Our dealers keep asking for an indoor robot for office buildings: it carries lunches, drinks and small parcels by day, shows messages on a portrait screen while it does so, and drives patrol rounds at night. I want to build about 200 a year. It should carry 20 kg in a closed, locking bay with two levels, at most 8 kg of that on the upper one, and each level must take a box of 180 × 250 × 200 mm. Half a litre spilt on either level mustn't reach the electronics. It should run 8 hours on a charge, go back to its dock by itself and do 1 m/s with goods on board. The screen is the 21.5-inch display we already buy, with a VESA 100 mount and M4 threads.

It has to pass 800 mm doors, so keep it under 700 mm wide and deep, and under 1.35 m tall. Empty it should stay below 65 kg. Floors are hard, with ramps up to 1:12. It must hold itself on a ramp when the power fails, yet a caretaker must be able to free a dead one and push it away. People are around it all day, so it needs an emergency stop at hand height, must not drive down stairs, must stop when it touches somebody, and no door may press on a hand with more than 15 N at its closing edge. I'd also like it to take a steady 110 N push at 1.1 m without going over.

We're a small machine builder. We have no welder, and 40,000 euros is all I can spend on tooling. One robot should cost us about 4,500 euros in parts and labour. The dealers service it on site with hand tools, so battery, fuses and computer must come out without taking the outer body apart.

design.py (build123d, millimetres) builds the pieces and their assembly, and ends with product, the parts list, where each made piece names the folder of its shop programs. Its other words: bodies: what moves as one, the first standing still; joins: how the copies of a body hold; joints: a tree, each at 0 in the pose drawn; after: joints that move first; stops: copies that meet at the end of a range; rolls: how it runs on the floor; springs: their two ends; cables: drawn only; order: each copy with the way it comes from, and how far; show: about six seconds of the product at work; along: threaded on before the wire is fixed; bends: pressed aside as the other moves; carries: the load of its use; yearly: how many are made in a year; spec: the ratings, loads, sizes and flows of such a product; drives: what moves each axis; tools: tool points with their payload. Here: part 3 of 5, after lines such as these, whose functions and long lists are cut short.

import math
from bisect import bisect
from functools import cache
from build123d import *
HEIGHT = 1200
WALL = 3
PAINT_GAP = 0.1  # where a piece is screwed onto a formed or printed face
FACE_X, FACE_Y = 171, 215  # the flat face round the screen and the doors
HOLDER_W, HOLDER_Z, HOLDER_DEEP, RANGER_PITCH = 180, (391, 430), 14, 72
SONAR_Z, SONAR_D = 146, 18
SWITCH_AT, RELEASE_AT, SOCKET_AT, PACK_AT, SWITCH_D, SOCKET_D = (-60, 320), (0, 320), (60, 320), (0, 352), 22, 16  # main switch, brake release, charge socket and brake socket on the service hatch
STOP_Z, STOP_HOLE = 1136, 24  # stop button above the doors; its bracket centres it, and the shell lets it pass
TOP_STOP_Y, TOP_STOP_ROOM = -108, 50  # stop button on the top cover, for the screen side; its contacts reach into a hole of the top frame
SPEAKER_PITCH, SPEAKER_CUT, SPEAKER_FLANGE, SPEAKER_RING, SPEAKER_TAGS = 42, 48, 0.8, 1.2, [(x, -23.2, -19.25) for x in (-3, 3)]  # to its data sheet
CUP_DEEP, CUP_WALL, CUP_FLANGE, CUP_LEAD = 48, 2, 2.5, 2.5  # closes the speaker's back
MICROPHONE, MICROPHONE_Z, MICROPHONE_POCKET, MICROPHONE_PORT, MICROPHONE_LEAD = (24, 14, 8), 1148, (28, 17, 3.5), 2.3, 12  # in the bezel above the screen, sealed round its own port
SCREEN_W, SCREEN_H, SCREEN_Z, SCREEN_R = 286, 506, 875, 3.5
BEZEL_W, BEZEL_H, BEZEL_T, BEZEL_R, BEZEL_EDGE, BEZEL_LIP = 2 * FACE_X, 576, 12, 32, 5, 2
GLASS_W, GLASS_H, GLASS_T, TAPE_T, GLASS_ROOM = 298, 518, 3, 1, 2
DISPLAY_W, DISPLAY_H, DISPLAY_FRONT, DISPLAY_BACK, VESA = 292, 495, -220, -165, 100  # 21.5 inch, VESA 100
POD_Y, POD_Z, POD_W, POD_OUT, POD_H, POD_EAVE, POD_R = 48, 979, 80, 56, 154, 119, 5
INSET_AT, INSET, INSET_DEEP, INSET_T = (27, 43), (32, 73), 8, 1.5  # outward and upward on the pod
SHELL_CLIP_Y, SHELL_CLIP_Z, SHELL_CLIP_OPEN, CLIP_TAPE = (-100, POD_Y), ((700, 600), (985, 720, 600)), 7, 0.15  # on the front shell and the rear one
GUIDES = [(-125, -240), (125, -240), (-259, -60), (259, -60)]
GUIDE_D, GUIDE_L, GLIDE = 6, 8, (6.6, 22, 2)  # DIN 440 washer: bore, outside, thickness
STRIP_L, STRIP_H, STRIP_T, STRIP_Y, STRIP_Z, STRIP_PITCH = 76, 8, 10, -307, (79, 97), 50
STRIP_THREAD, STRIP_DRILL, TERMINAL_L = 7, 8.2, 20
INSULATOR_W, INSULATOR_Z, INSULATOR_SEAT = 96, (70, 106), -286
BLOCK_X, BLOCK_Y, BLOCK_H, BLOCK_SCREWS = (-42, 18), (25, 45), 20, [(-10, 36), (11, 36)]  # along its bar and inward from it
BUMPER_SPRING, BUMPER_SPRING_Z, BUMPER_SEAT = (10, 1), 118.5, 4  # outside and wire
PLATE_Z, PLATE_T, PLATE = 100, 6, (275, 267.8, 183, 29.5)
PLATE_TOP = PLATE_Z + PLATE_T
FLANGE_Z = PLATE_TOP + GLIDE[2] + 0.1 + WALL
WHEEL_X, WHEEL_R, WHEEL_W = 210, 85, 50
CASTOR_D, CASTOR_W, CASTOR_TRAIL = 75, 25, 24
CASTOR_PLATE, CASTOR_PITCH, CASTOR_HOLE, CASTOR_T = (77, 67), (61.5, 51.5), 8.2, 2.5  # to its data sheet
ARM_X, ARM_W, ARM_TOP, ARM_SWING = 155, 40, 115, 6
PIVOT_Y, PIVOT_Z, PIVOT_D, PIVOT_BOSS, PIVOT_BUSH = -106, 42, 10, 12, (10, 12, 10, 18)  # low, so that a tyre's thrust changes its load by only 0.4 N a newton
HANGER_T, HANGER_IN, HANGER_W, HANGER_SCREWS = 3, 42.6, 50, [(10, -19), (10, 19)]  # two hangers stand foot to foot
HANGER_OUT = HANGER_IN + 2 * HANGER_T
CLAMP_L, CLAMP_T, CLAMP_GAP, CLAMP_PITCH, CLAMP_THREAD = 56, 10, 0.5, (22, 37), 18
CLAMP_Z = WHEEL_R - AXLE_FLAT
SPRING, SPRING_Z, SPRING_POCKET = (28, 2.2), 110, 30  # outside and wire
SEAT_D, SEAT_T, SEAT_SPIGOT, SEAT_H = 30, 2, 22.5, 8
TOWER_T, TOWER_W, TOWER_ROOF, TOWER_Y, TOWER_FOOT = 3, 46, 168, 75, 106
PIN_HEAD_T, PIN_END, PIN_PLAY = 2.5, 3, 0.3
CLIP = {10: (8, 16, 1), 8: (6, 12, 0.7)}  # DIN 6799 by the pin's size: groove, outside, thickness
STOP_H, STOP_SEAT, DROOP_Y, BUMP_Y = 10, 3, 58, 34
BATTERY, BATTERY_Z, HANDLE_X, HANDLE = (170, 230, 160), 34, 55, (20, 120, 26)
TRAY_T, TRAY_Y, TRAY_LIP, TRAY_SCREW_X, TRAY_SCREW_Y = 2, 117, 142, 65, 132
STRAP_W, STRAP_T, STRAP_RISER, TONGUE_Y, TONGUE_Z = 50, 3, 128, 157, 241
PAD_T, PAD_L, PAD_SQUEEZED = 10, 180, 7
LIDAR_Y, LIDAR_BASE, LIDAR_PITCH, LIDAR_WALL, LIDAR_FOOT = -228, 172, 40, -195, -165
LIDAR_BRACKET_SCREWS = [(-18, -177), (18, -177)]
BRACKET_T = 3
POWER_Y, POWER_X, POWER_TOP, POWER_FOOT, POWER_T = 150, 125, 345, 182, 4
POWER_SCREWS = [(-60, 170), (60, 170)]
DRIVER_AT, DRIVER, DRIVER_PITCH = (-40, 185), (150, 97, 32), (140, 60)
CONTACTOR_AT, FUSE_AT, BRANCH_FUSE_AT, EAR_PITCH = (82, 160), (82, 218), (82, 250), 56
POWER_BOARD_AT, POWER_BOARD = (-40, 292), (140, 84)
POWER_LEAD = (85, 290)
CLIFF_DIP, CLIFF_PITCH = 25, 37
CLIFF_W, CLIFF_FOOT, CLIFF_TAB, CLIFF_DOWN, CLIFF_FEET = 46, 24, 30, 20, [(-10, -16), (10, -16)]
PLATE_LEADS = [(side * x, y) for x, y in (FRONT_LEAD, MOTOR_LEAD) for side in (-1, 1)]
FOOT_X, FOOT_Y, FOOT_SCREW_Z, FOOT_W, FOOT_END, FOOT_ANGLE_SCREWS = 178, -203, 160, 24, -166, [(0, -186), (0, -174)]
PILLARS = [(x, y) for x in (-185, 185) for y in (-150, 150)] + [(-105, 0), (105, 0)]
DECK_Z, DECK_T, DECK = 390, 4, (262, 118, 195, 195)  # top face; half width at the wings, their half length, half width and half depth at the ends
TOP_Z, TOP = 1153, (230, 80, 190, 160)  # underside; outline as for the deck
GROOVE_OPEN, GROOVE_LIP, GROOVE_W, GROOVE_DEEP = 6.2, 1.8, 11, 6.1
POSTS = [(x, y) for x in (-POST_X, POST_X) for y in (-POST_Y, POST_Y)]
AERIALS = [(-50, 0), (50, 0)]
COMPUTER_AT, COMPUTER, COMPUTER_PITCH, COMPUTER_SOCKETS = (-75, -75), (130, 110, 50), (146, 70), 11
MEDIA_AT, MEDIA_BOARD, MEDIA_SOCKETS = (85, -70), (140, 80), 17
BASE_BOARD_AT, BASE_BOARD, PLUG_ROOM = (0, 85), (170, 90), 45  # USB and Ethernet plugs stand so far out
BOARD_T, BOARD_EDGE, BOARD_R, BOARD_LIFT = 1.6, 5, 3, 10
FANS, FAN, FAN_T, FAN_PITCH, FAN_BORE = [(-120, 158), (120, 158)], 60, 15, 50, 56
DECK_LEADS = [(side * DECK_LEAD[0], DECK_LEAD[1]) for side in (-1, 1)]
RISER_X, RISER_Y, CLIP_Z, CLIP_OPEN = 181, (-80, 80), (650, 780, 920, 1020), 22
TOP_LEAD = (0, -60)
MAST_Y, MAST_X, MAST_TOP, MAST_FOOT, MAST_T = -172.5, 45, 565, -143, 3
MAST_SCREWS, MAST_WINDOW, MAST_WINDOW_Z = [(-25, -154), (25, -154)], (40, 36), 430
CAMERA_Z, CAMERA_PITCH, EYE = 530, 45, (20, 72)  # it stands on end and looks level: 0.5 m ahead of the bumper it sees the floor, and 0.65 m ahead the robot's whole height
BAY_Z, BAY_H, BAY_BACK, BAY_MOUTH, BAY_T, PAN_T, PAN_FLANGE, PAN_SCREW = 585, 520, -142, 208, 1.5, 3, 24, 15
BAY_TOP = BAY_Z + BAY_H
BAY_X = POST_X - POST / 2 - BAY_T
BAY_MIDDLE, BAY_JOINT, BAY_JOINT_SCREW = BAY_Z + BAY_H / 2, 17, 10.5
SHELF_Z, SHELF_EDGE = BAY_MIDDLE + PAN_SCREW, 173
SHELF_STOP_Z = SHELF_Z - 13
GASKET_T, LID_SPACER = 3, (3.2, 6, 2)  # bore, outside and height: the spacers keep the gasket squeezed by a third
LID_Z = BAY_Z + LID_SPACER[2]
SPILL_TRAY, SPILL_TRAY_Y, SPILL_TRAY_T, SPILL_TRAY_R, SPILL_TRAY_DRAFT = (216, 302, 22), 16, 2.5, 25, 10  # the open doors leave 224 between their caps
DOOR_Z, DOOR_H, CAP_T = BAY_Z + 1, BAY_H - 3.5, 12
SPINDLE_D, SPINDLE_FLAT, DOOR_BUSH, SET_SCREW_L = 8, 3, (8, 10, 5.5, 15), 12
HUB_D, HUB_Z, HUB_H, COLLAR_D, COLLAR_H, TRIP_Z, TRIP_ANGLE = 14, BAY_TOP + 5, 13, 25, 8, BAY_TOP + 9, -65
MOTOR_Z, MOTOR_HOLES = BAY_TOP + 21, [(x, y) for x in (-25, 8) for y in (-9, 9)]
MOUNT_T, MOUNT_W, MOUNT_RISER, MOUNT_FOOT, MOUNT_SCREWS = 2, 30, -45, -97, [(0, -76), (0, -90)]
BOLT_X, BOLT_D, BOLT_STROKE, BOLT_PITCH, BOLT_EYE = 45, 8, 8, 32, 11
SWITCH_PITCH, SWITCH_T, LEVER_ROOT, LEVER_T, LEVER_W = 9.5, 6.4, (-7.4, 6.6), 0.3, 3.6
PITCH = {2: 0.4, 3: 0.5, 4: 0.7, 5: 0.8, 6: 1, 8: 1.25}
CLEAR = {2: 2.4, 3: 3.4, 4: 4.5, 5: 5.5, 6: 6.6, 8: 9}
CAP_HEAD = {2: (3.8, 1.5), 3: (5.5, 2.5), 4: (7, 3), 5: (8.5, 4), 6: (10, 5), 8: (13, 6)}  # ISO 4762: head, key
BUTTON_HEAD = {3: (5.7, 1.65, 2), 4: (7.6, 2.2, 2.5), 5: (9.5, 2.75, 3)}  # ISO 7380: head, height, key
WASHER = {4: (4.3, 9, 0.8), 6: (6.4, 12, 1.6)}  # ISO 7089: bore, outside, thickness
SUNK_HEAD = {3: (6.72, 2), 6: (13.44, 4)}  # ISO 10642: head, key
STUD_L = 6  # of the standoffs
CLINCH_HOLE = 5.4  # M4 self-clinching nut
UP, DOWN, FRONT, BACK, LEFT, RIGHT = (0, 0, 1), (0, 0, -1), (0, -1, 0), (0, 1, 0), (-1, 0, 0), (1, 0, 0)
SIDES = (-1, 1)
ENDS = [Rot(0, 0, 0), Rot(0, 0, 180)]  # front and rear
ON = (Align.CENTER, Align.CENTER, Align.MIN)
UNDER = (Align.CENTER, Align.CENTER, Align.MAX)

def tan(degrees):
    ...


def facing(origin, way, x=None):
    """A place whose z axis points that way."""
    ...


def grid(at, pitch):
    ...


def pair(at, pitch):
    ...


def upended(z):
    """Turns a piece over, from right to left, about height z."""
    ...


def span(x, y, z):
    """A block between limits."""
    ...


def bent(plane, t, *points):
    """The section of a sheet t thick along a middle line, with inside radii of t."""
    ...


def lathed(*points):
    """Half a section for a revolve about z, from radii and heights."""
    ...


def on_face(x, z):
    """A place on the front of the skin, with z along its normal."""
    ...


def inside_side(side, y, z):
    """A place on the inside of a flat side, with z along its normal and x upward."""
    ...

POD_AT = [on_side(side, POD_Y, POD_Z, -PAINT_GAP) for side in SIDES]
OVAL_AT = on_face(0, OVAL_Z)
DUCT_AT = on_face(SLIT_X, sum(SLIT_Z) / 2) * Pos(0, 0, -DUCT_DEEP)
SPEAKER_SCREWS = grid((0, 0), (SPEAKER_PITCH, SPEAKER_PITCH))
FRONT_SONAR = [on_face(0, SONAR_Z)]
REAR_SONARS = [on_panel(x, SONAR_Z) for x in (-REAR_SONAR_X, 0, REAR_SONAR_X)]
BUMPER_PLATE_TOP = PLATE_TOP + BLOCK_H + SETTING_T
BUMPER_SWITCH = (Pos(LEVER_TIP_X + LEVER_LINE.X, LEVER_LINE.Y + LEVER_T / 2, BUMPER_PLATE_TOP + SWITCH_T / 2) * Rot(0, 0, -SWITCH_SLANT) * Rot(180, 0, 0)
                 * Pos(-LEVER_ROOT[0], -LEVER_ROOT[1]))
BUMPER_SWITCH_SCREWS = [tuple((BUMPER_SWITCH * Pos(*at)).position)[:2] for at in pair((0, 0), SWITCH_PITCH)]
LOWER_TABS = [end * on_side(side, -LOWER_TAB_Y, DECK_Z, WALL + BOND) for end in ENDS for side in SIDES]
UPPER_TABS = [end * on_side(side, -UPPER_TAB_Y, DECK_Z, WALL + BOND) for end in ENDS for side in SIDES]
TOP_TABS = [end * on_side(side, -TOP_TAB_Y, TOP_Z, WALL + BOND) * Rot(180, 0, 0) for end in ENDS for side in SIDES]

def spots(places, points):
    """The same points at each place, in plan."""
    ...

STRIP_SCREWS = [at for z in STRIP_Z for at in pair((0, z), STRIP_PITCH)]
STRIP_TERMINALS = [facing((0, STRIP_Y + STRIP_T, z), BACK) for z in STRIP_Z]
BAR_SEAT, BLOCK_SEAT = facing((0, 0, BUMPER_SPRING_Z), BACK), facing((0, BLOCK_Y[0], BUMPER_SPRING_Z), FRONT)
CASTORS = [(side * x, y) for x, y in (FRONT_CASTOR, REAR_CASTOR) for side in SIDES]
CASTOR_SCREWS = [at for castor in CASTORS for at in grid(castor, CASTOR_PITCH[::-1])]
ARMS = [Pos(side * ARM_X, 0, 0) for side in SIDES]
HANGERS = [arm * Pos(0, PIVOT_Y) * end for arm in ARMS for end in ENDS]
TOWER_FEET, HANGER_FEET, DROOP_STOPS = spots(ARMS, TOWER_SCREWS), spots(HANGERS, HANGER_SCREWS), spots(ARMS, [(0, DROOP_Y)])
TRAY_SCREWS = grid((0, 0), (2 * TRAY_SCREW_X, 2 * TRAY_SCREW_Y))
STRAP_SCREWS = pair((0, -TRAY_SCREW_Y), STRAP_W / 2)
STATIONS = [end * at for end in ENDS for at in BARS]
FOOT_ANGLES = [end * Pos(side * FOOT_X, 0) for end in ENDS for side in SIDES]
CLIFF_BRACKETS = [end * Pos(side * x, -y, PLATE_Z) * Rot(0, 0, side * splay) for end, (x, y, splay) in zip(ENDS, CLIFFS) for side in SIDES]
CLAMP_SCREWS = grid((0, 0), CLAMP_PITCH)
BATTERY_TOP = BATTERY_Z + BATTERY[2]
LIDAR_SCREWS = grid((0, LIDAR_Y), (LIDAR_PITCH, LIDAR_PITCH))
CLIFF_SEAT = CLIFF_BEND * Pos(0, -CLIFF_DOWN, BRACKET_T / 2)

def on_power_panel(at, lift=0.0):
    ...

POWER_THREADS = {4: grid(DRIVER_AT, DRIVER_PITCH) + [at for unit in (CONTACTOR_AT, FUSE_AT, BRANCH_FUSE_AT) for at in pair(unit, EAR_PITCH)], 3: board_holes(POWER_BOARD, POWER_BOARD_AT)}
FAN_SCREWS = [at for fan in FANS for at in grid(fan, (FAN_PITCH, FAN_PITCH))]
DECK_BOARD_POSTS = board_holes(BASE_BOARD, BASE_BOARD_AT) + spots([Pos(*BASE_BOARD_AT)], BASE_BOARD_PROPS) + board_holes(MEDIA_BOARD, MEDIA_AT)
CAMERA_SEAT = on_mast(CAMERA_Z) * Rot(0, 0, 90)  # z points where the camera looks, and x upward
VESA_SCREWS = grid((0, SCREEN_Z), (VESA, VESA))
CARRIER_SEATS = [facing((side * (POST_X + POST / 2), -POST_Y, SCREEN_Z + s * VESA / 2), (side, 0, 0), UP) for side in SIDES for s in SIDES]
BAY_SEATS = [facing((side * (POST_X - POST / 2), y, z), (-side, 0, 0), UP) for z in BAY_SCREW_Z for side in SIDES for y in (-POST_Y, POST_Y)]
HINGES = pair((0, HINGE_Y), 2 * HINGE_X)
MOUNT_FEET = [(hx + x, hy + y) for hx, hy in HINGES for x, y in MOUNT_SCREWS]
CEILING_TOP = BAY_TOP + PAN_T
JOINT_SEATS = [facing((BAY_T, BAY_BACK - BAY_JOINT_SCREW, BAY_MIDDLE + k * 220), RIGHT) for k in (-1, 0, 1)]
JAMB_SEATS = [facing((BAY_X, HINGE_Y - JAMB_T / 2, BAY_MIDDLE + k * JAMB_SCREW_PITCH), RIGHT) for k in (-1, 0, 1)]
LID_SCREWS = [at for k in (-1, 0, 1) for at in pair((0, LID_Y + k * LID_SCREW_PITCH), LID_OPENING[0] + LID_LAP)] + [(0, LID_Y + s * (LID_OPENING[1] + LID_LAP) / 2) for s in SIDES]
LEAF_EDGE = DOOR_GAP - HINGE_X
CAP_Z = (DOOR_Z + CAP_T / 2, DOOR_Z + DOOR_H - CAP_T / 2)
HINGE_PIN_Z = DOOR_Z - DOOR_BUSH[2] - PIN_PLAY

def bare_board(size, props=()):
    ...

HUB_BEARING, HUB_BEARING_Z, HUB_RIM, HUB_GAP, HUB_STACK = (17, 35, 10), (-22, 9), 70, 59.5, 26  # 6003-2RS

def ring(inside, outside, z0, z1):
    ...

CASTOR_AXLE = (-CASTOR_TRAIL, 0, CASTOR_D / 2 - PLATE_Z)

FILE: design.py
@cache
def make_castor_wheel():
    with BuildPart() as wheel:
        with Locations(facing(CASTOR_AXLE, BACK)):
            Cylinder(CASTOR_D / 2, CASTOR_W)
        fillet(wheel.edges().filter_by(GeomType.CIRCLE), 4)
        with Locations([facing(CASTOR_AXLE, (0, side, 0)) * Pos(0, 0, CASTOR_W / 2) for side in SIDES]):
            Cylinder(25, 12, mode=Mode.SUBTRACT)
        with Locations(facing(CASTOR_AXLE, BACK)):
            Cylinder(9, 31.6)
            Hole(4.1)
    return wheel.part


def eared(size, pitch, hole, ear_t=2.0, ear_w=None):
    """A case on z = 0 with a fixing ear at each end."""
    with BuildPart() as case:
        Box(*size, align=ON)
        fillet(case.edges().filter_by(Axis.Z), 2)
        with BuildSketch():
            SlotCenterToCenter(pitch, ear_w or 2.5 * hole)
            with Locations(pair((0, 0), pitch)):
                Circle(hole / 2, mode=Mode.SUBTRACT)
        extrude(amount=ear_t)
    return case.part


def make_battery():
    with BuildPart() as battery:
        Box(*BATTERY, align=ON)
        fillet(battery.edges(), 5)
        with Locations((55, 90, BATTERY[2])):
            Box(36, 30, 16, align=ON)  # keyed power socket
        with Locations((-55, 90, BATTERY[2])):
            Box(16, 16, 16, align=ON)  # keyed CAN socket
        for x in (-HANDLE_X, HANDLE_X):
            loop = bent(Plane.YZ.offset(x), 3, *((side * HANDLE[1] / 2, BATTERY[2] + z) for side in SIDES for z in (0, HANDLE[2])[::-side]))
            extrude(loop, amount=HANDLE[0] / 2, both=True)
    return battery.part


def make_driver():
    with BuildPart() as driver:
        Box(DRIVER[0], DRIVER[1], 3, align=ON)
        Box(DRIVER[0] - 22, DRIVER[1] - 24, DRIVER[2], align=ON)
        with Locations((0, 0, DRIVER[2])), GridLocations(8, 0, 14, 1):
            Box(4, DRIVER[1], 12, mode=Mode.SUBTRACT)
        with Locations([(x, s * (DRIVER[1] / 2 - 6), 3) for x in (-42, 0, 42) for s in SIDES]):
            Box(34, 12, 15, align=ON)  # plug-in terminals
        with Locations(grid((0, 0), DRIVER_PITCH)):
            Hole(CLEAR[4] / 2)
    return driver.part


def make_contactor():
    with BuildPart() as contactor:
        add(eared((42, 42, 44), EAR_PITCH, CLEAR[4], 3))
        with Locations((-10, 0, 44), (10, 0, 44)):
            Cylinder(5, 8, align=ON)
    return contactor.part


@cache
def make_fuse_holder():
    with BuildPart() as holder:
        add(eared((42, 24, 20), EAR_PITCH, CLEAR[4], 3))
        with Locations((0, 0, 20)):
            Box(29, 9, 12, align=ON)  # blade fuse
    return holder.part


def make_computer():
    with BuildPart() as computer:
        Box(*COMPUTER, align=ON)
        Box(COMPUTER_PITCH[0] + 12, COMPUTER_PITCH[1] + 16, 3, align=ON)
        with Locations((0, 0, COMPUTER[2])), GridLocations(9, 0, 13, 1):
            Box(5, COMPUTER[1], 24, mode=Mode.SUBTRACT)
        with Locations((0, COMPUTER[1] / 2, 14)), GridLocations(COMPUTER_SOCKETS, 0, 11, 1):
            Box(8, 6, 13)  # sockets
        with Locations(grid((0, 0), COMPUTER_PITCH)):
            Hole(CLEAR[4] / 2)
    return computer.part


def make_media_board():
    with BuildPart() as board:
        add(bare_board(MEDIA_BOARD))
        with Locations((0, -5, BOARD_T)):
            Box(36, 36, 4, align=ON)
            with GridLocations(5, 0, 7, 1):
                Box(2, 36, 14, align=ON)
        with Locations((0, MEDIA_BOARD[1] / 2 - 8, BOARD_T)), GridLocations(MEDIA_SOCKETS, 0, 7, 1):
            Box(14, 16, 9, align=ON)  # sockets
    return board.part


def make_lidar():
    with BuildPart() as lidar:
        Box(50, 50, 35, align=ON)
        fillet(lidar.edges().filter_by(Axis.Z), 4)
        revolve(lathed((0, 35), (24, 35), (21, 62), (22, 62), (22, 68), (20, 70), (0, 70)))
        with GridLocations(LIDAR_PITCH, LIDAR_PITCH, 2, 2):
            Hole(3 / 2, 6)
    return lidar.part


def make_depth_camera():
    with BuildPart() as camera:
        with BuildSketch():
            SlotOverall(90, 25)
        extrude(amount=25)
        with Locations([(x, 0, 25) for x in (-25, -8, 25)]):
            Hole(4.5, 1)
        with Locations(pair((0, 0), CAMERA_PITCH)):
            Hole(3 / 2, 5)
    return camera.part


def make_microphone():
    with BuildPart() as microphone:
        Box(*MICROPHONE, align=ON)
        with Locations((0, 0, MICROPHONE[2])):
            Hole(1.5, 1)
    return microphone.part


@cache
def make_pod_camera():
    with BuildPart() as camera:
        Box(14, 30, 9, align=UNDER)
        with Locations((0, 5), (0, -5)):
            Hole(3, 1)
    return camera.part


@cache
def make_docking_sensor():
    return eared((56, 20, 11), RANGER_PITCH, CLEAR[3])


@cache
def make_cliff_sensor():
    return eared((28, 13, 13), CLIFF_PITCH, CLEAR[3])


@cache
def make_sonar():
    with BuildPart() as sonar:
        revolve(lathed((0, 1.5), (7, 1.5), (7, 2.5), (11, 2.5), (12.5, 1), (12.5, 0), (SONAR_D / 2, 0), (SONAR_D / 2, -22), (0, -22)))
    return sonar.part


@cache
def make_main_switch():
    with BuildPart() as switch:
        revolve(lathed((0, 3.5), (8.5, 3.5), (8.5, 2), (11.5, 2), (12.5, 1), (12.5, 0), (SWITCH_D / 2, 0), (SWITCH_D / 2, -16), (9, -16), (9, -32), (0, -32)))
    return switch.part


@cache
def make_panel_socket(pins):
    with BuildPart() as socket:
        revolve(lathed((0, -6), (6.5, -6), (6.5, 2.5), (9.5, 2.5), (9.5, 0), (SOCKET_D / 2, 0), (SOCKET_D / 2, -12), (5, -12), (5, -17), (0, -17)))
        with Locations((0, 0, -6)), PolarLocations(3.8, pins):
            Cylinder(1, 6, align=ON)
    return socket.part


@cache
def make_panel_nut(d):
    with BuildPart() as nut:
        with BuildSketch():
            RegularPolygon(d / 2 + 2, 6, major_radius=False)
            Circle(d / 2, mode=Mode.SUBTRACT)
        extrude(amount=-3)
    return nut.part


@cache
def make_fan():
    with BuildPart() as fan:
        with BuildSketch():
            RectangleRounded(FAN, FAN, 4)
            Circle(FAN_BORE / 2, mode=Mode.SUBTRACT)
            with GridLocations(FAN_PITCH, FAN_PITCH, 2, 2):
                Circle(4.3 / 2, mode=Mode.SUBTRACT)
        extrude(amount=FAN_T)
        Cylinder(14, FAN_T - 1, align=ON)
        with PolarLocations(21, 3):
            Box(16, 3, 2, align=ON)
        with Locations((0, 0, 8.5)), PolarLocations(20, 7):
            Box(14, 13, 1, rotation=(40, 0, 0))
    return fan.part


@cache
def make_aerial():
    with BuildPart() as aerial:
        Cylinder(24, 16, align=ON)
        fillet(aerial.edges().group_by(Axis.Z)[-1], 8)
    return aerial.part


def make_display():
    """z points out of the screen, from the VESA face."""
    deep = DISPLAY_BACK - DISPLAY_FRONT
    with BuildPart() as display:
        with Locations((0, 0, deep)):
            Box(DISPLAY_W, DISPLAY_H, 15, align=UNDER)
        Box(210, 300, deep - 15, align=ON)
        with Locations((0, -150, 20)), GridLocations(40, 0, 3, 1):
            Box(18, 8, 12)  # sockets
        with GridLocations(VESA, VESA, 2, 2):
            Hole(4 / 2, 10)
    return display.part


def make_glass():
    with BuildPart() as glass:
        with BuildSketch():
            RectangleRounded(GLASS_W, GLASS_H, 4)
        extrude(amount=GLASS_T)
    return glass.part


@cache
def make_solenoid():
    with BuildPart() as solenoid:
        add(eared((22, 20, 26), BOLT_PITCH, CLEAR[3]))
        Hole(BOLT_D / 2 + 0.1)
    return solenoid.part


@cache
def make_bolt():
    """A dead bolt, with no bevel that a card could lift. Its own spring holds it out, as far as its collar allows; the solenoid holds it up while the door moves."""
    tip = -PAN_T - BOLT_STROKE
    with BuildPart() as bolt:
        with Locations((0, 0, tip)):
            Cylinder(BOLT_D / 2 - 0.02, 26 - tip, align=ON)
        chamfer(bolt.edges().group_by(Axis.Z)[0], 0.5)
        with Locations((0, 0, 26)):
            Cylinder(6, 1.5, align=ON)
    return bolt.part


@cache
def make_switch():
    """A 20 x 10 microswitch: the leaf lies at +y, over the plunger, and is held in a slot at -x."""
    with BuildPart() as switch:
        add(span((-9.9, 9.9), (-2.9, 6.3), (-SWITCH_T / 2, SWITCH_T / 2)))
        add([span((-9.9, LEVER_ROOT[0]), (6.3, 7.3), (-SWITCH_T / 2, SWITCH_T / 2)), span((-3.3, -2.1), (6.3, 6.7), (-1.4, 1.4))])
        with Locations(LEVER_ROOT):
            Box(4.4, LEVER_T, LEVER_W, mode=Mode.SUBTRACT)
        with Locations([(x, -2.9) for x in (-8, 0.8, 8)]):
            Box(0.5, 12.8, 3.2)
        with Locations(pair((0, 0), SWITCH_PITCH)):
            Hole(2.35 / 2)
    return switch.part


@cache
def make_lever(reach, angle):
    with BuildPart() as lever:
        with BuildSketch():
            middle = [(-2.2, 0), (0, 0), (reach, reach * tan(angle))]
            Polygon(*((x, y + side * LEVER_T / 2) for side in SIDES for x, y in middle[::-side]), align=None)
        extrude(amount=LEVER_W / 2, both=True)
    return lever.part


@cache
def make_rubber_stop():
    with BuildPart() as stop:
        revolve(lathed((2.15, 0), (10, 0), (8.5, STOP_H), (4.5, STOP_H), (4.5, STOP_SEAT), (2.15, STOP_SEAT)))
    return stop.part


@cache
def make_bush(bore, outside, length, flange):
    with BuildPart() as bush:
        revolve(lathed((bore / 2 + 0.02, 1), (flange / 2, 1), (flange / 2, 0), (outside / 2, 0), (outside / 2, 1.5 - length), (outside / 2 - 0.4, 1 - length), (bore / 2 + 0.02, 1 - length)))
    return bush.part


@cache
def make_grommet(hole, t):
    bore, r, lip = hole / 2 - 2.5, hole / 2, hole / 2 + 1.5
    with BuildPart() as grommet:
        revolve(lathed((bore, 2), (lip, 2), (lip, 0), (r, 0), (r, -t), (lip, -t), (r, -t - 2), (bore, -t - 2)))
    return grommet.part


@cache
def make_cable_clip():
    """Sticks to a wall at z = 0; the cables run along x."""
    with BuildPart() as clip:
        with BuildSketch(Plane.YZ):
            with Locations((0, RISER_X - BAY_X - BAY_T)):
                RectangleRounded(CLIP_OPEN + 3, CLIP_OPEN + 3, 4)
                RectangleRounded(CLIP_OPEN, CLIP_OPEN, 2.5, mode=Mode.SUBTRACT)
        extrude(amount=3, both=True)
        Box(20, 20, 3, align=ON)
    return clip.part


@cache
def make_lead_clip():
    """Sticks to a shell at z = 0; the leads run along x."""
    with BuildPart() as clip:
        with BuildSketch(Plane.YZ):
            with Locations((0, SHELL_CLIP_OPEN / 2 + 1.5)):
                RectangleRounded(SHELL_CLIP_OPEN + 3, SHELL_CLIP_OPEN + 3, 2.5)
                RectangleRounded(SHELL_CLIP_OPEN, SHELL_CLIP_OPEN, 1, mode=Mode.SUBTRACT)
        extrude(amount=3, both=True)
        Box(13, 13, 1.5, align=ON)
    return clip.part


# ---- Loudspeaker, to its data sheet
SPEAKER_W = 52  # frame's width, both ways
SPEAKER_DEEP = 32  # depth behind the flange
SPEAKER_HOLE = 3.4  # screw hole
SPEAKER_TRAY = 18  # basket depth
SPEAKER_MAG = 40  # magnet diameter
SPEAKER_MAG_T = 8  # magnet thickness
SPEAKER_MAG_ID = 20  # magnet's hole
SPEAKER_PLATE = 3  # thickness of each steel plate at the magnet


def make_speaker_frame():
    a, b = SPEAKER_CUT / 2 - 1.5, min(SPEAKER_MAG / 2 + 3, SPEAKER_CUT / 2 - 2)
    with BuildPart() as frame:
        with BuildSketch(Plane.XZ):  # 0.8 mm sheet, pressed to a bowl
            with BuildLine():
                Polyline((0, -SPEAKER_TRAY), (b, -SPEAKER_TRAY), (a + 0.9, 0), (a + 0.9, 0.8), (a, 0.8), (b - 0.9, -SPEAKER_TRAY + 0.8), (0, -SPEAKER_TRAY + 0.8), close=True)
            make_face()
        revolve(axis=Axis.Z)
        with PolarLocations((a + b) / 2, 4):
            with Locations((0, 0, -SPEAKER_TRAY * 0.48)):
                Box(12, SPEAKER_CUT * 0.42, SPEAKER_TRAY * 0.5, mode=Mode.SUBTRACT)  # windows behind the cone
        with BuildSketch():
            with BuildSketch(mode=Mode.PRIVATE) as rounds:
                Circle(SPEAKER_W / 2)
                with GridLocations(SPEAKER_PITCH, SPEAKER_PITCH, 2, 2):
                    Circle(SPEAKER_HOLE)
            make_hull(rounds.sketch.edges())
            Circle(a, mode=Mode.SUBTRACT)
            with GridLocations(SPEAKER_PITCH, SPEAKER_PITCH, 2, 2):
                Circle(SPEAKER_HOLE / 2, mode=Mode.SUBTRACT)
        extrude(amount=0.8)
        with Locations((0, 0, -SPEAKER_TRAY), (0, 0, -SPEAKER_TRAY - SPEAKER_PLATE - SPEAKER_MAG_T)):
            Cylinder(SPEAKER_MAG / 2 - 1, SPEAKER_PLATE, align=(Align.CENTER, Align.CENTER, Align.MAX))
        with Locations((0, 0, -SPEAKER_TRAY)):
            Cylinder(SPEAKER_MAG_ID / 2 - 2, SPEAKER_DEEP - SPEAKER_TRAY, align=(Align.CENTER, Align.CENTER, Align.MAX))  # the pole
    return frame.part


def make_speaker_magnet():
    with BuildPart() as magnet:
        with Locations((0, 0, -SPEAKER_TRAY - SPEAKER_PLATE)):
            Cylinder(SPEAKER_MAG / 2, SPEAKER_MAG_T, align=(Align.CENTER, Align.CENTER, Align.MAX))
            Cylinder(SPEAKER_MAG_ID / 2, SPEAKER_MAG_T, align=(Align.CENTER, Align.CENTER, Align.MAX), mode=Mode.SUBTRACT)
        chamfer(magnet.edges().filter_by(GeomType.CIRCLE), 0.5)
    return magnet.part


def make_speaker_cone():
    a, c, low, roll = SPEAKER_CUT / 2 - 1.5, SPEAKER_MAG_ID / 2 - 1.4, -SPEAKER_TRAY + 2.5, 0.08 * SPEAKER_W
    with BuildPart() as cone:
        with BuildSketch(Plane.XZ):  # edge, half-round roll, cone and dust cap: one curve drawn twice, 0.4 mm apart
            with BuildLine():
                for z in (0.8, 1.2):
                    Line((a + 1.5, z), (a - 0.5, z))
                    ThreePointArc((a - 0.5, z), (a - 0.5 - roll / 2, z + 0.35 * roll), (a - 0.5 - roll, z))
                    Line((a - 0.5 - roll, z), (c, low + z))
                    ThreePointArc((c, low + z), (c / 2, low + z + 0.26 * c), (0, low + z + 0.35 * c))
                Line((a + 1.5, 0.8), (a + 1.5, 1.2))
                Line((0, low + 0.35 * c + 0.8), (0, low + 0.35 * c + 1.2))
            make_face()
        revolve(axis=Axis.Z)
        with BuildSketch(Plane.XY.offset(0.8)):  # the card ring that holds the edge down
            Circle(SPEAKER_W / 2 - 0.5)
            Circle(a + 0.5, mode=Mode.SUBTRACT)
            with GridLocations(SPEAKER_PITCH, SPEAKER_PITCH, 2, 2):
                Circle(SPEAKER_HOLE, mode=Mode.SUBTRACT)
        extrude(amount=1.2)
    return cone.part


def make_speaker_terminals():
    inner = SPEAKER_MAG / 2 - 0.9
    long = min(SPEAKER_CUT / 2 - 0.8, SPEAKER_MAG / 2 + 8) - inner  # so that the tags pass the cut-out
    with BuildPart() as terminals:
        with Locations((0, -inner, -SPEAKER_TRAY)):
            Box(10, 2.8, 1, align=(Align.CENTER, Align.MAX, Align.MAX))  # fibre board under the bowl's floor
        with Locations((-3, -inner, -SPEAKER_TRAY - 1), (3, -inner, -SPEAKER_TRAY - 1)):
            Box(2.4, long, 0.5, align=(Align.CENTER, Align.MAX, Align.MAX))
    return terminals.part


# ---- Worm gear motor, to its data sheet
WORM_BOX_L = 46  # gearbox length
WORM_BOX_W = 32  # gearbox width
WORM_BOX_H = 25  # gearbox height
WORM_END = 14.5  # from the shaft to the gearbox's far end
WORM_MOTOR = 24.4  # motor diameter
WORM_MOTOR_L = 31  # motor length
WORM_SHAFT = 6  # output shaft's diameter
WORM_OUT = 14  # shaft beyond the mounting face
WORM_BOSS = 10  # diameter of the bush round the shaft
WORM_BOSS_H = 0.8  # height of that bush
WORM_HX = 33  # fixing holes, along the gearbox
WORM_HY = 18  # fixing holes, across
WORM_SCREW = 3  # fixing thread, metric coarse
WORM_DEEP = 5  # depth of the thread

def make_worm_gearbox():
    mid = WORM_END - WORM_BOX_L / 2
    with BuildPart() as gearbox:
        with Locations((mid, 0, -WORM_BOX_H / 2)):
            Box(WORM_BOX_L, WORM_BOX_W, WORM_BOX_H)
        fillet(gearbox.edges().filter_by(Axis.Z), 3)
        with BuildSketch(Plane.XY.offset(-2)):
            with Locations((mid, 0)):
                RectangleRounded(WORM_BOX_L, WORM_BOX_W, 3)
                RectangleRounded(WORM_BOX_L - 0.8, WORM_BOX_W - 0.8, 2.6, mode=Mode.SUBTRACT)
        extrude(amount=-0.4, mode=Mode.SUBTRACT)  # the joint under the cover plate
        with Locations((0, 0, WORM_BOSS_H / 2)):
            Cylinder(WORM_BOSS / 2, WORM_BOSS_H)
        with Locations((0, 0, -WORM_BOX_H / 2)):
            Cylinder(WORM_SHAFT / 2 + 0.05, 2 * WORM_BOX_H, mode=Mode.SUBTRACT)
        with Locations(*[(mid + x * WORM_HX / 2, y * WORM_HY / 2, -WORM_DEEP / 2) for x in (-1, 1) for y in (-1, 1)]):
            Cylinder(WORM_SCREW / 2, WORM_DEEP, mode=Mode.SUBTRACT)
    return gearbox.part


def make_worm_motor():
    back = WORM_END - WORM_BOX_L - WORM_MOTOR_L
    with BuildPart() as motor:
        with Locations(Location((back + WORM_MOTOR_L / 2, 0, -WORM_BOX_H / 2), (0, 90, 0))):
            Cylinder(WORM_MOTOR / 2, WORM_MOTOR_L)
        fillet(motor.faces().sort_by(Axis.X)[0].edges(), 1.5)
        with Locations(Location((back - 1.2, 0, -WORM_BOX_H / 2), (0, 90, 0))):
            Cylinder(WORM_MOTOR * 0.2, 2.4)  # the rear bearing
    return motor.part


def make_worm_tags():
    back = WORM_END - WORM_BOX_L - WORM_MOTOR_L
    with BuildPart() as tags:
        with Locations((back - 4, WORM_MOTOR * 0.33, -WORM_BOX_H / 2), (back - 4, -WORM_MOTOR * 0.33, -WORM_BOX_H / 2)):
            Box(8, 0.5, 2.8)
            Cylinder(0.6, 3, rotation=(90, 0, 0), mode=Mode.SUBTRACT)
    return tags.part


def make_worm_shaft():
    """Round all along, for the tolerance ring."""
    with BuildPart() as shaft:
        with Locations((0, 0, (WORM_OUT - WORM_BOX_H) / 2)):
            Cylinder(WORM_SHAFT / 2, WORM_OUT + WORM_BOX_H)
        chamfer(shaft.edges().filter_by(GeomType.CIRCLE), 0.4)
    return shaft.part


# ---- Stop button, to its data sheet
ESTOP_D = 22  # threaded body in the hole
ESTOP_COLLAR = 29.5  # collar diameter
ESTOP_COLLAR_H = 11  # collar height
ESTOP_HEAD = 40  # mushroom head diameter
ESTOP_HEAD_H = 19  # head height
ESTOP_RISE = 39  # head's top above the panel, without a key
ESTOP_TRAVEL = 5  # travel to the latch
ESTOP_KEY_D = 0  # lock barrel in the head, 0 for twist release
ESTOP_PANEL = 2  # panel thickness that it is drawn for
ESTOP_MAX_PANEL = 5  # thickest panel
ESTOP_NUT = 29  # fixing ring diameter
ESTOP_NUT_H = 6  # fixing ring height
ESTOP_DEEP = 47  # depth behind the panel's front, without solder tabs
ESTOP_BLOCK_W = 10  # width of one contact block
ESTOP_BLOCK_L = 38  # length of the contact blocks
ESTOP_BLOCKS = 2  # contact blocks side by side
ESTOP_SCREW = 5.5  # head of a terminal screw, turned from behind (0: solder tabs)
ESTOP_TERM_W = 0  # solder tab's width (0: screw terminals)
ESTOP_TERM_T = 0  # solder tab's thickness
ESTOP_TERM_L = 0  # solder tab's length


def make_estop_body():
    with BuildPart() as body:
        Cylinder(ESTOP_COLLAR / 2, ESTOP_COLLAR_H, align=(Align.CENTER, Align.CENTER, Align.MIN))
        fillet(body.edges().group_by(Axis.Z)[-1], 1.2)
        Cylinder(ESTOP_D / 2, ESTOP_MAX_PANEL + ESTOP_NUT_H + 2, rotation=(180, 0, 0), align=(Align.CENTER, Align.CENTER, Align.MIN))
        with Locations((0, 0, ESTOP_COLLAR_H)):
            Cylinder(0.41 * ESTOP_D + 0.15, 2 * ESTOP_TRAVEL + 2, mode=Mode.SUBTRACT)  # the head's stem slides here
    return body.part


def make_estop_head():
    with BuildPart() as head:
        with Locations((0, 0, ESTOP_RISE - ESTOP_HEAD_H / 2)):
            Cylinder(ESTOP_HEAD / 2, ESTOP_HEAD_H)
        fillet(head.edges().group_by(Axis.Z)[-1], 0.5 * ESTOP_HEAD_H)
        fillet(head.edges().group_by(Axis.Z)[0], 1.5)
        with Locations((0, 0, ESTOP_COLLAR_H - 0.8)):
            Cylinder(0.41 * ESTOP_D, ESTOP_RISE - ESTOP_COLLAR_H - 2, align=(Align.CENTER, Align.CENTER, Align.MIN))
        if ESTOP_KEY_D:
            with Locations((0, 0, ESTOP_RISE - 1)):
                Cylinder(ESTOP_KEY_D / 2, 5, align=(Align.CENTER, Align.CENTER, Align.MIN))
            with Locations((0, 0, ESTOP_RISE + 4)):
                Box(2, 0.55 * ESTOP_KEY_D, 6, mode=Mode.SUBTRACT)  # keyway
        else:
            with BuildSketch(Plane.XY.offset(ESTOP_RISE)):  # arrows that show the way to turn
                for a in (0, 120, 240):
                    SlotArc(CenterArc((0, 0), 0.19 * ESTOP_HEAD, a, 60), 0.035 * ESTOP_HEAD)
                    with Locations(Location((0.19 * ESTOP_HEAD * math.cos(math.radians(a)), 0.19 * ESTOP_HEAD * math.sin(math.radians(a)), 0), (0, 0, a + 30))):
                        RegularPolygon(0.07 * ESTOP_HEAD, 3)
            extrude(amount=-0.7, mode=Mode.SUBTRACT)
    return head.part


def make_estop_nut():
    with BuildPart() as nut:
        with Locations((0, 0, -ESTOP_PANEL - ESTOP_NUT_H / 2)):
            Cylinder(ESTOP_NUT / 2, ESTOP_NUT_H)
            with PolarLocations(ESTOP_NUT / 2, 12):
                Cylinder(0.05 * ESTOP_NUT, ESTOP_NUT_H, mode=Mode.SUBTRACT)
            Cylinder(ESTOP_D / 2, ESTOP_NUT_H, mode=Mode.SUBTRACT)
    return nut.part


def make_estop_contacts():
    top = -ESTOP_MAX_PANEL - ESTOP_NUT_H - 2
    with BuildPart() as contacts:
        with Locations((0, 0, top - 3)):
            Box(ESTOP_COLLAR, ESTOP_COLLAR, 6)  # coupling on the body's end
        fillet(contacts.edges().filter_by(Axis.Z), 2)
        with Locations((0, 0, (top - 6 - ESTOP_DEEP) / 2)):
            with GridLocations(ESTOP_BLOCK_W, 0, ESTOP_BLOCKS, 1):
                Box(ESTOP_BLOCK_W - 0.3, ESTOP_BLOCK_L, ESTOP_DEEP + top - 6)
        if ESTOP_SCREW:
            with GridLocations(ESTOP_BLOCK_W, ESTOP_BLOCK_L, ESTOP_BLOCKS, 2):
                with Locations((0, 0, 8 - ESTOP_DEEP)):
                    Box(4.5, 12, 4.5, mode=Mode.SUBTRACT)  # the wire goes in at the block's end
            with GridLocations(ESTOP_BLOCK_W, ESTOP_BLOCK_L - 10, ESTOP_BLOCKS, 2):
                with Locations((0, 0, -ESTOP_DEEP)):
                    Cylinder(ESTOP_SCREW / 2 + 0.5, 6, mode=Mode.SUBTRACT)
                with Locations((0, 0, 2.2 - ESTOP_DEEP)):
                    Cylinder(ESTOP_SCREW / 2, 2.4)  # terminal screw, sunk
                with Locations((0, 0, 1 - ESTOP_DEEP)):
                    Box(ESTOP_SCREW, 1, 1.6, mode=Mode.SUBTRACT)
        else:
            with Locations((0, 0, -ESTOP_DEEP - ESTOP_TERM_L / 2)):
                with GridLocations(ESTOP_BLOCK_W, ESTOP_BLOCK_L - 1.6 * ESTOP_TERM_W, ESTOP_BLOCKS, 2):
                    Box(ESTOP_TERM_W, ESTOP_TERM_T, ESTOP_TERM_L)
    return contacts.part


# ======== Fasteners


def hex_key(key, z):
    with BuildSketch(Plane.XY.offset(z)) as socket:
        RegularPolygon(key / 2, 6, major_radius=False)
    return socket.sketch


def shank(d, length):
    return [(0, -length), (0.4 * d, -length), (d / 2, 0.1 * d - length), (d / 2, 0)]


@cache
def make_cap_screw(d, length):
    head, key = CAP_HEAD[d]
    with BuildPart() as screw:
        revolve(lathed(*shank(d, length), (head / 2, 0), (head / 2, 0.9 * d), (0.45 * head, d), (0, d)))
        extrude(hex_key(key, d), amount=-0.55 * d, mode=Mode.SUBTRACT)
    return screw.part


@cache
def make_button_screw(d, length):
    head, height, key = BUTTON_HEAD[d]
    with BuildPart() as screw:
        with BuildSketch(Plane.XZ):
            with BuildLine():
                Polyline((0.62 * key, height), (0, height), *shank(d, length), (head / 2, 0), (head / 2, 0.15 * height))
                RadiusArc((head / 2, 0.15 * height), (0.62 * key, height), -0.55 * head)
            make_face()
        revolve()
        extrude(hex_key(key, height), amount=-0.6 * height, mode=Mode.SUBTRACT)
    return screw.part


@cache
def make_sunk_screw(d, length):
    head, key = SUNK_HEAD[d]
    with BuildPart() as screw:
        revolve(lathed(*shank(d, length)[:3], (d / 2, (d - head) / 2), (head / 2, 0), (0, 0)))
        extrude(hex_key(key, 0), amount=-0.44 * d, mode=Mode.SUBTRACT)
    return screw.part


@cache
def make_tapping_screw(d, length):
    with BuildPart() as screw:
        revolve(lathed((0, -length), (0.1 * d, -length), (d / 2, 0.8 * d - length), (d / 2, 0), (0.95 * d, 0), (0.95 * d, 0.48 * d), (0.62 * d, 0.83 * d), (0, 0.83 * d)))
        with Locations((0, 0, 0.83 * d)), PolarLocations(0, 2, angular_range=180):
            Box(d, 0.22 * d, 0.9 * d, mode=Mode.SUBTRACT)
    return screw.part


@cache
def make_set_screw(d, length):
    with BuildPart() as screw:
        revolve(lathed(*shank(d, length), (0, 0)))
        extrude(hex_key(d / 2, 0), amount=-0.6 * d, mode=Mode.SUBTRACT)
    return screw.part


@cache
def make_washer(d):
    bore, outside, t = WASHER[d]
    return ring(bore / 2, outside / 2, 0, t)


@cache
def make_glide_washer():
    return ring(GLIDE[0] / 2, GLIDE[1] / 2, 0, GLIDE[2])


@cache
def make_lid_spacer():
    return ring(LID_SPACER[0] / 2, LID_SPACER[1] / 2, 0, LID_SPACER[2])


@cache
def make_guide_screw():
    with BuildPart() as screw:
        revolve(lathed(*shank(5, PLATE_T), (GUIDE_D / 2, 0), (GUIDE_D / 2, GUIDE_L), (5, GUIDE_L), (5, GUIDE_L + 4.5), (0, GUIDE_L + 4.5)))
        extrude(hex_key(3, GUIDE_L + 4.5), amount=-2.5, mode=Mode.SUBTRACT)
    return screw.part


@cache
def make_standoff(d, length):
    flats, undercut = CAP_HEAD[d][0], 1.5 * PITCH[d]
    with BuildPart() as standoff:
        Cylinder(0.59 * flats, length, align=ON)
        chamfer(standoff.edges().filter_by(GeomType.CIRCLE), 0.08 * flats)
        extrude(hex_key(flats, 0).rotate(Axis.Z, 30), amount=length, mode=Mode.INTERSECT)
        with Locations((0, 0, length)):
            Hole(d / 2, 2 * d)
        Cylinder(d / 2 - 0.65 * PITCH[d], undercut, align=UNDER)
        with Locations((0, 0, -undercut)):
            Cylinder(d / 2, STUD_L - undercut, align=UNDER)
        chamfer(standoff.edges().group_by(Axis.Z)[0], 0.6 * PITCH[d])
    return standoff.part


@cache
def make_slot_nut():
    """z = 0 is the profile's face; the groove runs along x. A sprung ball on the groove's floor keeps it where it is put."""
    lip = -GROOVE_LIP
    with BuildPart() as nut:
        with BuildSketch(Plane.YZ):
            half = [(2.9, -0.5), (2.9, lip), (4.8, lip), (4.8, lip - 1.8), (3.2, lip - 3.4)]
            Polygon(*half, *((-y, z) for y, z in reversed(half)), align=None)
        extrude(amount=8, both=True)
        with Locations((5.2, 0, 1.5 - GROOVE_DEEP)):
            Sphere(1.5)
        Hole(5 / 2)
    return nut.part


@cache
def make_nut(d):
    with BuildPart() as nut:
        extrude(hex_key(CAP_HEAD[d][0], 0), amount=0.8 * d)
        Hole(d / 2)
    return nut.part


@cache
def make_clinch_nut():
    with BuildPart() as nut:
        revolve(lathed((2, 2), (3.95, 2), (3.95, 0), (CLINCH_HOLE / 2, 0), (CLINCH_HOLE / 2, -0.9), (2, -0.9)))
    return nut.part


@cache
def make_insert():
    return ring(2, 2.5, -6, 0)


@cache
def make_clip(d):
    groove, outside, t = CLIP[d]
    with BuildPart() as clip:
        with BuildSketch():
            Circle(outside / 2)
            Circle(groove / 2, mode=Mode.SUBTRACT)
            Rectangle(outside, 0.82 * groove, align=(Align.MIN, Align.CENTER), mode=Mode.SUBTRACT)
        extrude(amount=t)
    return clip.part


# ======== Where the copies stand


def level(points, z, way=UP):
    return [facing((x, y, z), way) for x, y in points]


def each(places, *inner):
    return [at * one for at in places for one in inner]


def lift(z):
    return Pos(0, 0, z)


HERE, OVER = [Location()], Rot(180, 0, 0)
HUBS = [facing((side * WHEEL_X, 0, WHEEL_R), (side, 0, 0), DOWN) for side in SIDES]
CASTOR_AT = [Pos(x, y, PLATE_Z) * Rot(0, 0, -90) for x, y in CASTORS]
PIVOT_PINS = [facing((side * (ARM_X + HANGER_OUT / 2), PIVOT_Y, PIVOT_Z), (side, 0, 0), DOWN) for side in SIDES]
BUMPER_SWITCH_AT, CLIFF_SENSORS = each(STATIONS, BUMPER_SWITCH), each(CLIFF_BRACKETS, CLIFF_SEAT)
SIDE_WALLS = [upended(BAY_MIDDLE), *HERE]
SHELL_CLIPS = [inside_side(side, y, z) for y, heights in zip(SHELL_CLIP_Y, SHELL_CLIP_Z) for side in SIDES for z in heights]
DOORS = [Pos(x, y, DOOR_Z + DOOR_H / 2) * Rot(0, 90 - 90 * side, 0) for side, (x, y) in zip(SIDES, HINGES)]
TRIPS = [Pos(x, y, 0) * Rot(0, 0, -90 + side * (TRIP_ANGLE + 90)) for side, (x, y) in zip(SIDES, HINGES)]
DOOR_MOTORS = [facing((x, y, MOTOR_Z), DOWN, BACK) for x, y in HINGES]
BEZEL_AT = facing((0, -FACE_Y, SCREEN_Z), FRONT)
SONARS = FRONT_SONAR + each(ENDS[1:], *REAR_SONARS)
MAIN_SWITCH, RELEASE_SWITCH, CHARGE_SOCKET, BRAKE_SOCKET = (ENDS[1] * on_face(*at) for at in (SWITCH_AT, RELEASE_AT, SOCKET_AT, PACK_AT))
SPEAKER_AT = DUCT_AT * lift(-SPEAKER_FLANGE)
STOP_BUTTON = facing((0, FACE_Y, STOP_Z), BACK)
TOP_STOP = facing((0, TOP_STOP_Y, HEIGHT), UP)
SHELF_STOP = facing((0, SHELF_EDGE, SHELF_STOP_Z), BACK)
INSETS = each(POD_AT, *(facing((INSET_AT[0], side * POD_W / 2, INSET_AT[1]), (0, side, 0), (-side, 0, 0)) for side in SIDES))
DOCKING_SENSORS = each(ENDS, OVAL_AT * lift(-HOLDER_DEEP - PAINT_GAP) * OVER)
BEHIND = lift(-WALL - 0.2)  # the inside of a crowned panel
POWER_BOARD_POSTS = [on_power_panel(at) for at in POWER_THREADS[3]]
BOARD_POSTS = POWER_BOARD_POSTS + level(DECK_BOARD_POSTS, DECK_Z)
TABS = LOWER_TABS + TOP_TABS + UPPER_TABS
SPEAKER_PARTS = ("Speaker frame", "Speaker magnet", "Speaker cone", "Speaker terminals")
MOTOR_PARTS = ("Door gearbox", "Door motor", "Door motor tags")

AT = {
    "Base plate": HERE, "Castor plate": CASTOR_AT, "Castor fork": CASTOR_AT, "Castor wheel": CASTOR_AT,
    "Castor washer": level(CASTOR_SCREWS, PLATE_Z - CASTOR_T, DOWN), "Castor screw": level(CASTOR_SCREWS, PLATE_Z - CASTOR_T - WASHER[6][2], DOWN),  # M6 in the castors' M8 holes, for a full thread in the plate
    "Swing arm": ARMS, "Axle cap": each(ARMS, lift(CLAMP_Z)), "Clamp screw": each(ARMS, *level(CLAMP_SCREWS, CLAMP_Z - CLAMP_T, DOWN)),
    "Pivot bush": each(ARMS, *(facing((side * ARM_W / 2, PIVOT_Y, PIVOT_Z), (side, 0, 0)) for side in SIDES)),
    "Pivot pin": PIVOT_PINS, "Pivot clip": each(PIVOT_PINS, lift(-HANGER_OUT - PIN_PLAY - CLIP[PIVOT_D][2])),
    "Pivot hanger": HANGERS, "Hanger screw": level(HANGER_FEET, PLATE_Z - HANGER_T, DOWN),
    "Spring tower": ARMS, "Tower screw": level(TOWER_FEET, PLATE_TOP + TOWER_T), "Wheel spring": each(ARMS, lift(SPRING_Z)),
    "Spring seat": each(ARMS, lift(TOWER_ROOF) * OVER), "Seat screw": each(ARMS, lift(TOWER_ROOF - SEAT_H) * OVER),
    "Rubber stop": level(DROOP_STOPS, PLATE_TOP) + each(ARMS, facing((0, BUMP_Y, TOWER_ROOF), DOWN)) + [SHELF_STOP],
    **{name: HUBS for name in ("Hub axle", "Hub stator", "Hub winding", "Hub brake", "Hub brake lining", "Hub magnets", "Hub rotor", "Hub cover", "Hub seal", "Wheel encoder ring", "Wheel encoder board", "Tyre")},
    "Hub bearing inner ring": each(HUBS, *map(lift, HUB_BEARING_Z)), "Hub bearing outer ring": each(HUBS, *map(lift, HUB_BEARING_Z)),
    "Battery tray": HERE, "Tray screw": level(TRAY_SCREWS, PLATE_TOP + TRAY_T), "Battery": [lift(BATTERY_Z)], "Battery pad": [lift(BATTERY_TOP + PAD_SQUEEZED - PAD_T)],
    "Battery strap": HERE, "Strap screw": level(STRAP_SCREWS, PLATE_TOP + TRAY_T + STRAP_T),
    "Lidar bracket": HERE, "Lidar bracket screw": level(LIDAR_BRACKET_SCREWS, PLATE_TOP + BRACKET_T), "Lidar": [Pos(0, LIDAR_Y, LIDAR_BASE)],
    "Lidar screw": level(LIDAR_SCREWS, LIDAR_BASE - BRACKET_T, DOWN),
    "Cliff bracket": CLIFF_BRACKETS, "Cliff bracket screw": level(spots(CLIFF_BRACKETS, CLIFF_FEET), PLATE_Z - BRACKET_T, DOWN),
    "Cliff sensor": CLIFF_SENSORS, "Cliff sensor screw": each(CLIFF_SENSORS, *(Pos(x, y, 2) for x, y in pair((0, 0), CLIFF_PITCH))),
    "Power panel": HERE, "Power panel screw": level(POWER_SCREWS, PLATE_TOP + POWER_T), "Motor driver": [on_power_panel(DRIVER_AT)],
    "Contactor": [on_power_panel(CONTACTOR_AT)], "Main fuse": [on_power_panel(FUSE_AT)], "Branch fuse": [on_power_panel(BRANCH_FUSE_AT)],
    "Power gear screw, thread lock": [on_power_panel(at, 3) for at in POWER_THREADS[4]],
    "Power board": [on_power_panel(POWER_BOARD_AT, BOARD_LIFT)], "Board standoff": BOARD_POSTS, "Board screw": each(BOARD_POSTS, lift(BOARD_LIFT + BOARD_T)),
    "Plate grommet": level(PLATE_LEADS, PLATE_TOP), "Large grommet": [on_power_panel(POWER_LEAD)] + level(DECK_LEADS, DECK_Z) + level([TOP_LEAD], TOP_Z + DECK_T),
    "Front bumper skirt": HERE, "Rear bumper skirt": ENDS[1:], "Front bumper band": HERE, "Rear bumper band": ENDS[1:], "Bumper bar": STATIONS, "Spring block": STATIONS,
    "Bumper setting plate": STATIONS, "Block washer": each(STATIONS, *level(BLOCK_SCREWS, BUMPER_PLATE_TOP)),
    "Block screw, thread lock": each(STATIONS, *level(BLOCK_SCREWS, BUMPER_PLATE_TOP + WASHER[4][2])), "Guide screw": each(ENDS, *level(GUIDES, PLATE_TOP)),
    "Glide washer": each(ENDS, *level(GUIDES, PLATE_TOP), *level(GUIDES, FLANGE_Z + 0.1)),
    "Bumper spring": each(STATIONS, BLOCK_SEAT * lift(-BUMPER_SEAT)),
    "Bumper switch": BUMPER_SWITCH_AT, "Bumper switch lever": each(BUMPER_SWITCH_AT, Pos(*LEVER_ROOT)),
    "Bumper switch screw": each(STATIONS, *level(BUMPER_SWITCH_SCREWS, BUMPER_PLATE_TOP + SWITCH_T)),
    "Contact insulator": HERE, "Charging strip": [facing((0, STRIP_Y, z), BACK) for z in STRIP_Z], "Strip screw": [facing((x, INSULATOR_SEAT, z), BACK) for x, z in STRIP_SCREWS],
    "Strip terminal": STRIP_TERMINALS, "Terminal screw": each(STRIP_TERMINALS, lift(TERMINAL_L)),
    "Pillar": level(PILLARS, PLATE_TOP), "Pillar foot screw": level(PILLARS, PLATE_Z, DOWN), "Pillar screw": level(PILLARS, DECK_Z),
    "Foot angle": FOOT_ANGLES, "Foot angle screw": each(FOOT_ANGLES, *level(FOOT_ANGLE_SCREWS, PLATE_TOP + BRACKET_T)),
    "Deck": HERE, "Post": level(POSTS, DECK_Z), "Post screw": level(POSTS, DECK_Z - DECK_T, DOWN) + level(POSTS, TOP_Z + DECK_T), "Top frame": HERE,
    "Computer": level([COMPUTER_AT], DECK_Z), "Computer screw": level(grid(COMPUTER_AT, COMPUTER_PITCH), DECK_Z + 3),
    "Base board": level([BASE_BOARD_AT], DECK_Z + BOARD_LIFT), "Media board": level([MEDIA_AT], DECK_Z + BOARD_LIFT),
    "Fan": level(FANS, DECK_Z), "Fan screw": level(FAN_SCREWS, DECK_Z + FAN_T), "Aerial": level(AERIALS, TOP_Z + DECK_T),
    "Camera bracket": HERE, "Camera bracket screw": level(MAST_SCREWS, DECK_Z + MAST_T), "Depth camera": [CAMERA_SEAT],
    "Camera screw": [CAMERA_SEAT * Pos(x, y, -MAST_T) * OVER for x, y in pair((0, 0), CAMERA_PITCH)], "Microphone": [BEZEL_AT * Pos(0, MICROPHONE_Z - SCREEN_Z, BEZEL_T - BEZEL_LIP - MICROPHONE[2])],
    **{name: [SPEAKER_AT] for name in SPEAKER_PARTS}, "Speaker duct": [DUCT_AT], "Speaker cup": [SPEAKER_AT * OVER], "Speaker screw": [SPEAKER_AT * OVER * Pos(x, y, CUP_FLANGE) for x, y in SPEAKER_SCREWS],
    "Slot nut": BAY_SEATS + CARRIER_SEATS, "Bay wall": SIDE_WALLS, "Wall screw": JOINT_SEATS, "Wall nut": each(JOINT_SEATS, lift(-2 * BAY_T) * OVER),
    "Bay floor": HERE, "Shelf": HERE, "Bay ceiling": HERE, "Floor lid": HERE, "Lid gasket": HERE, "Lid spacer": level(LID_SCREWS, BAY_Z), "Lid screw": level(LID_SCREWS, LID_Z + PAN_T),
    "Spill tray": [Pos(0, SPILL_TRAY_Y, z) * OVER for z in (LID_Z + PAN_T, SHELF_Z)], "Door jamb": SIDE_WALLS, "Jamb screw": each(SIDE_WALLS, *each(JAMB_SEATS, lift(BAY_T))),
    "Bay screw": each(BAY_SEATS[:4] + BAY_SEATS[8:], lift(BAY_T + PAN_T)), "Shelf screw": each(BAY_SEATS[4:8], lift(2 * BAY_T)),
    "Display carrier": HERE, "Carrier screw": each(CARRIER_SEATS, lift(BRACKET_T)), "Display": [facing((0, DISPLAY_BACK, SCREEN_Z), FRONT)],
    "Display screw": [facing((x, DISPLAY_BACK + BRACKET_T, z), BACK) for x, z in VESA_SCREWS],
    "Door leaf": DOORS, "Door rib": DOORS, "Pile strip": [DOORS[0] * facing((LEAF_EDGE - 0.1, 7, 0), LEFT, UP)],
    "Door bottom cap": [Pos(0, 0, CAP_Z[0] - DOOR_Z - DOOR_H / 2) * at for at in DOORS], "Door top cap": [Pos(0, 0, CAP_Z[1] - DOOR_Z - DOOR_H / 2) * at for at in DOORS],
    "Door bush": level(HINGES, BAY_Z) + level(HINGES, BAY_TOP, DOWN), "Hinge pin": level(HINGES, HINGE_PIN_Z, DOWN),
    "Hinge clip": [facing((x, y, DOOR_Z + CAP_T + PIN_PLAY), UP, BACK) for x, y in HINGES],
    "Door spindle": each(TRIPS, lift(HUB_Z)), "Tolerance ring": each(TRIPS, lift(HUB_Z + HUB_H - 0.6)), "Trip screw": each(TRIPS, facing((COLLAR_D / 2, 0, TRIP_Z), RIGHT)),
    "Door set screw": each(TRIPS, facing((SPINDLE_FLAT + SET_SCREW_L, 0, CAP_Z[1]), RIGHT)),
    **{name: DOOR_MOTORS for name in MOTOR_PARTS}, "Door motor shaft": each(TRIPS, lift(MOTOR_Z) * OVER), "Motor mount": level(HINGES, CEILING_TOP),
    "Door motor screw, thread lock": each(DOOR_MOTORS, *(Pos(x, y, MOUNT_T) for x, y in MOTOR_HOLES)), "Mount screw, thread lock": level(MOUNT_FEET, CEILING_TOP + MOUNT_T),
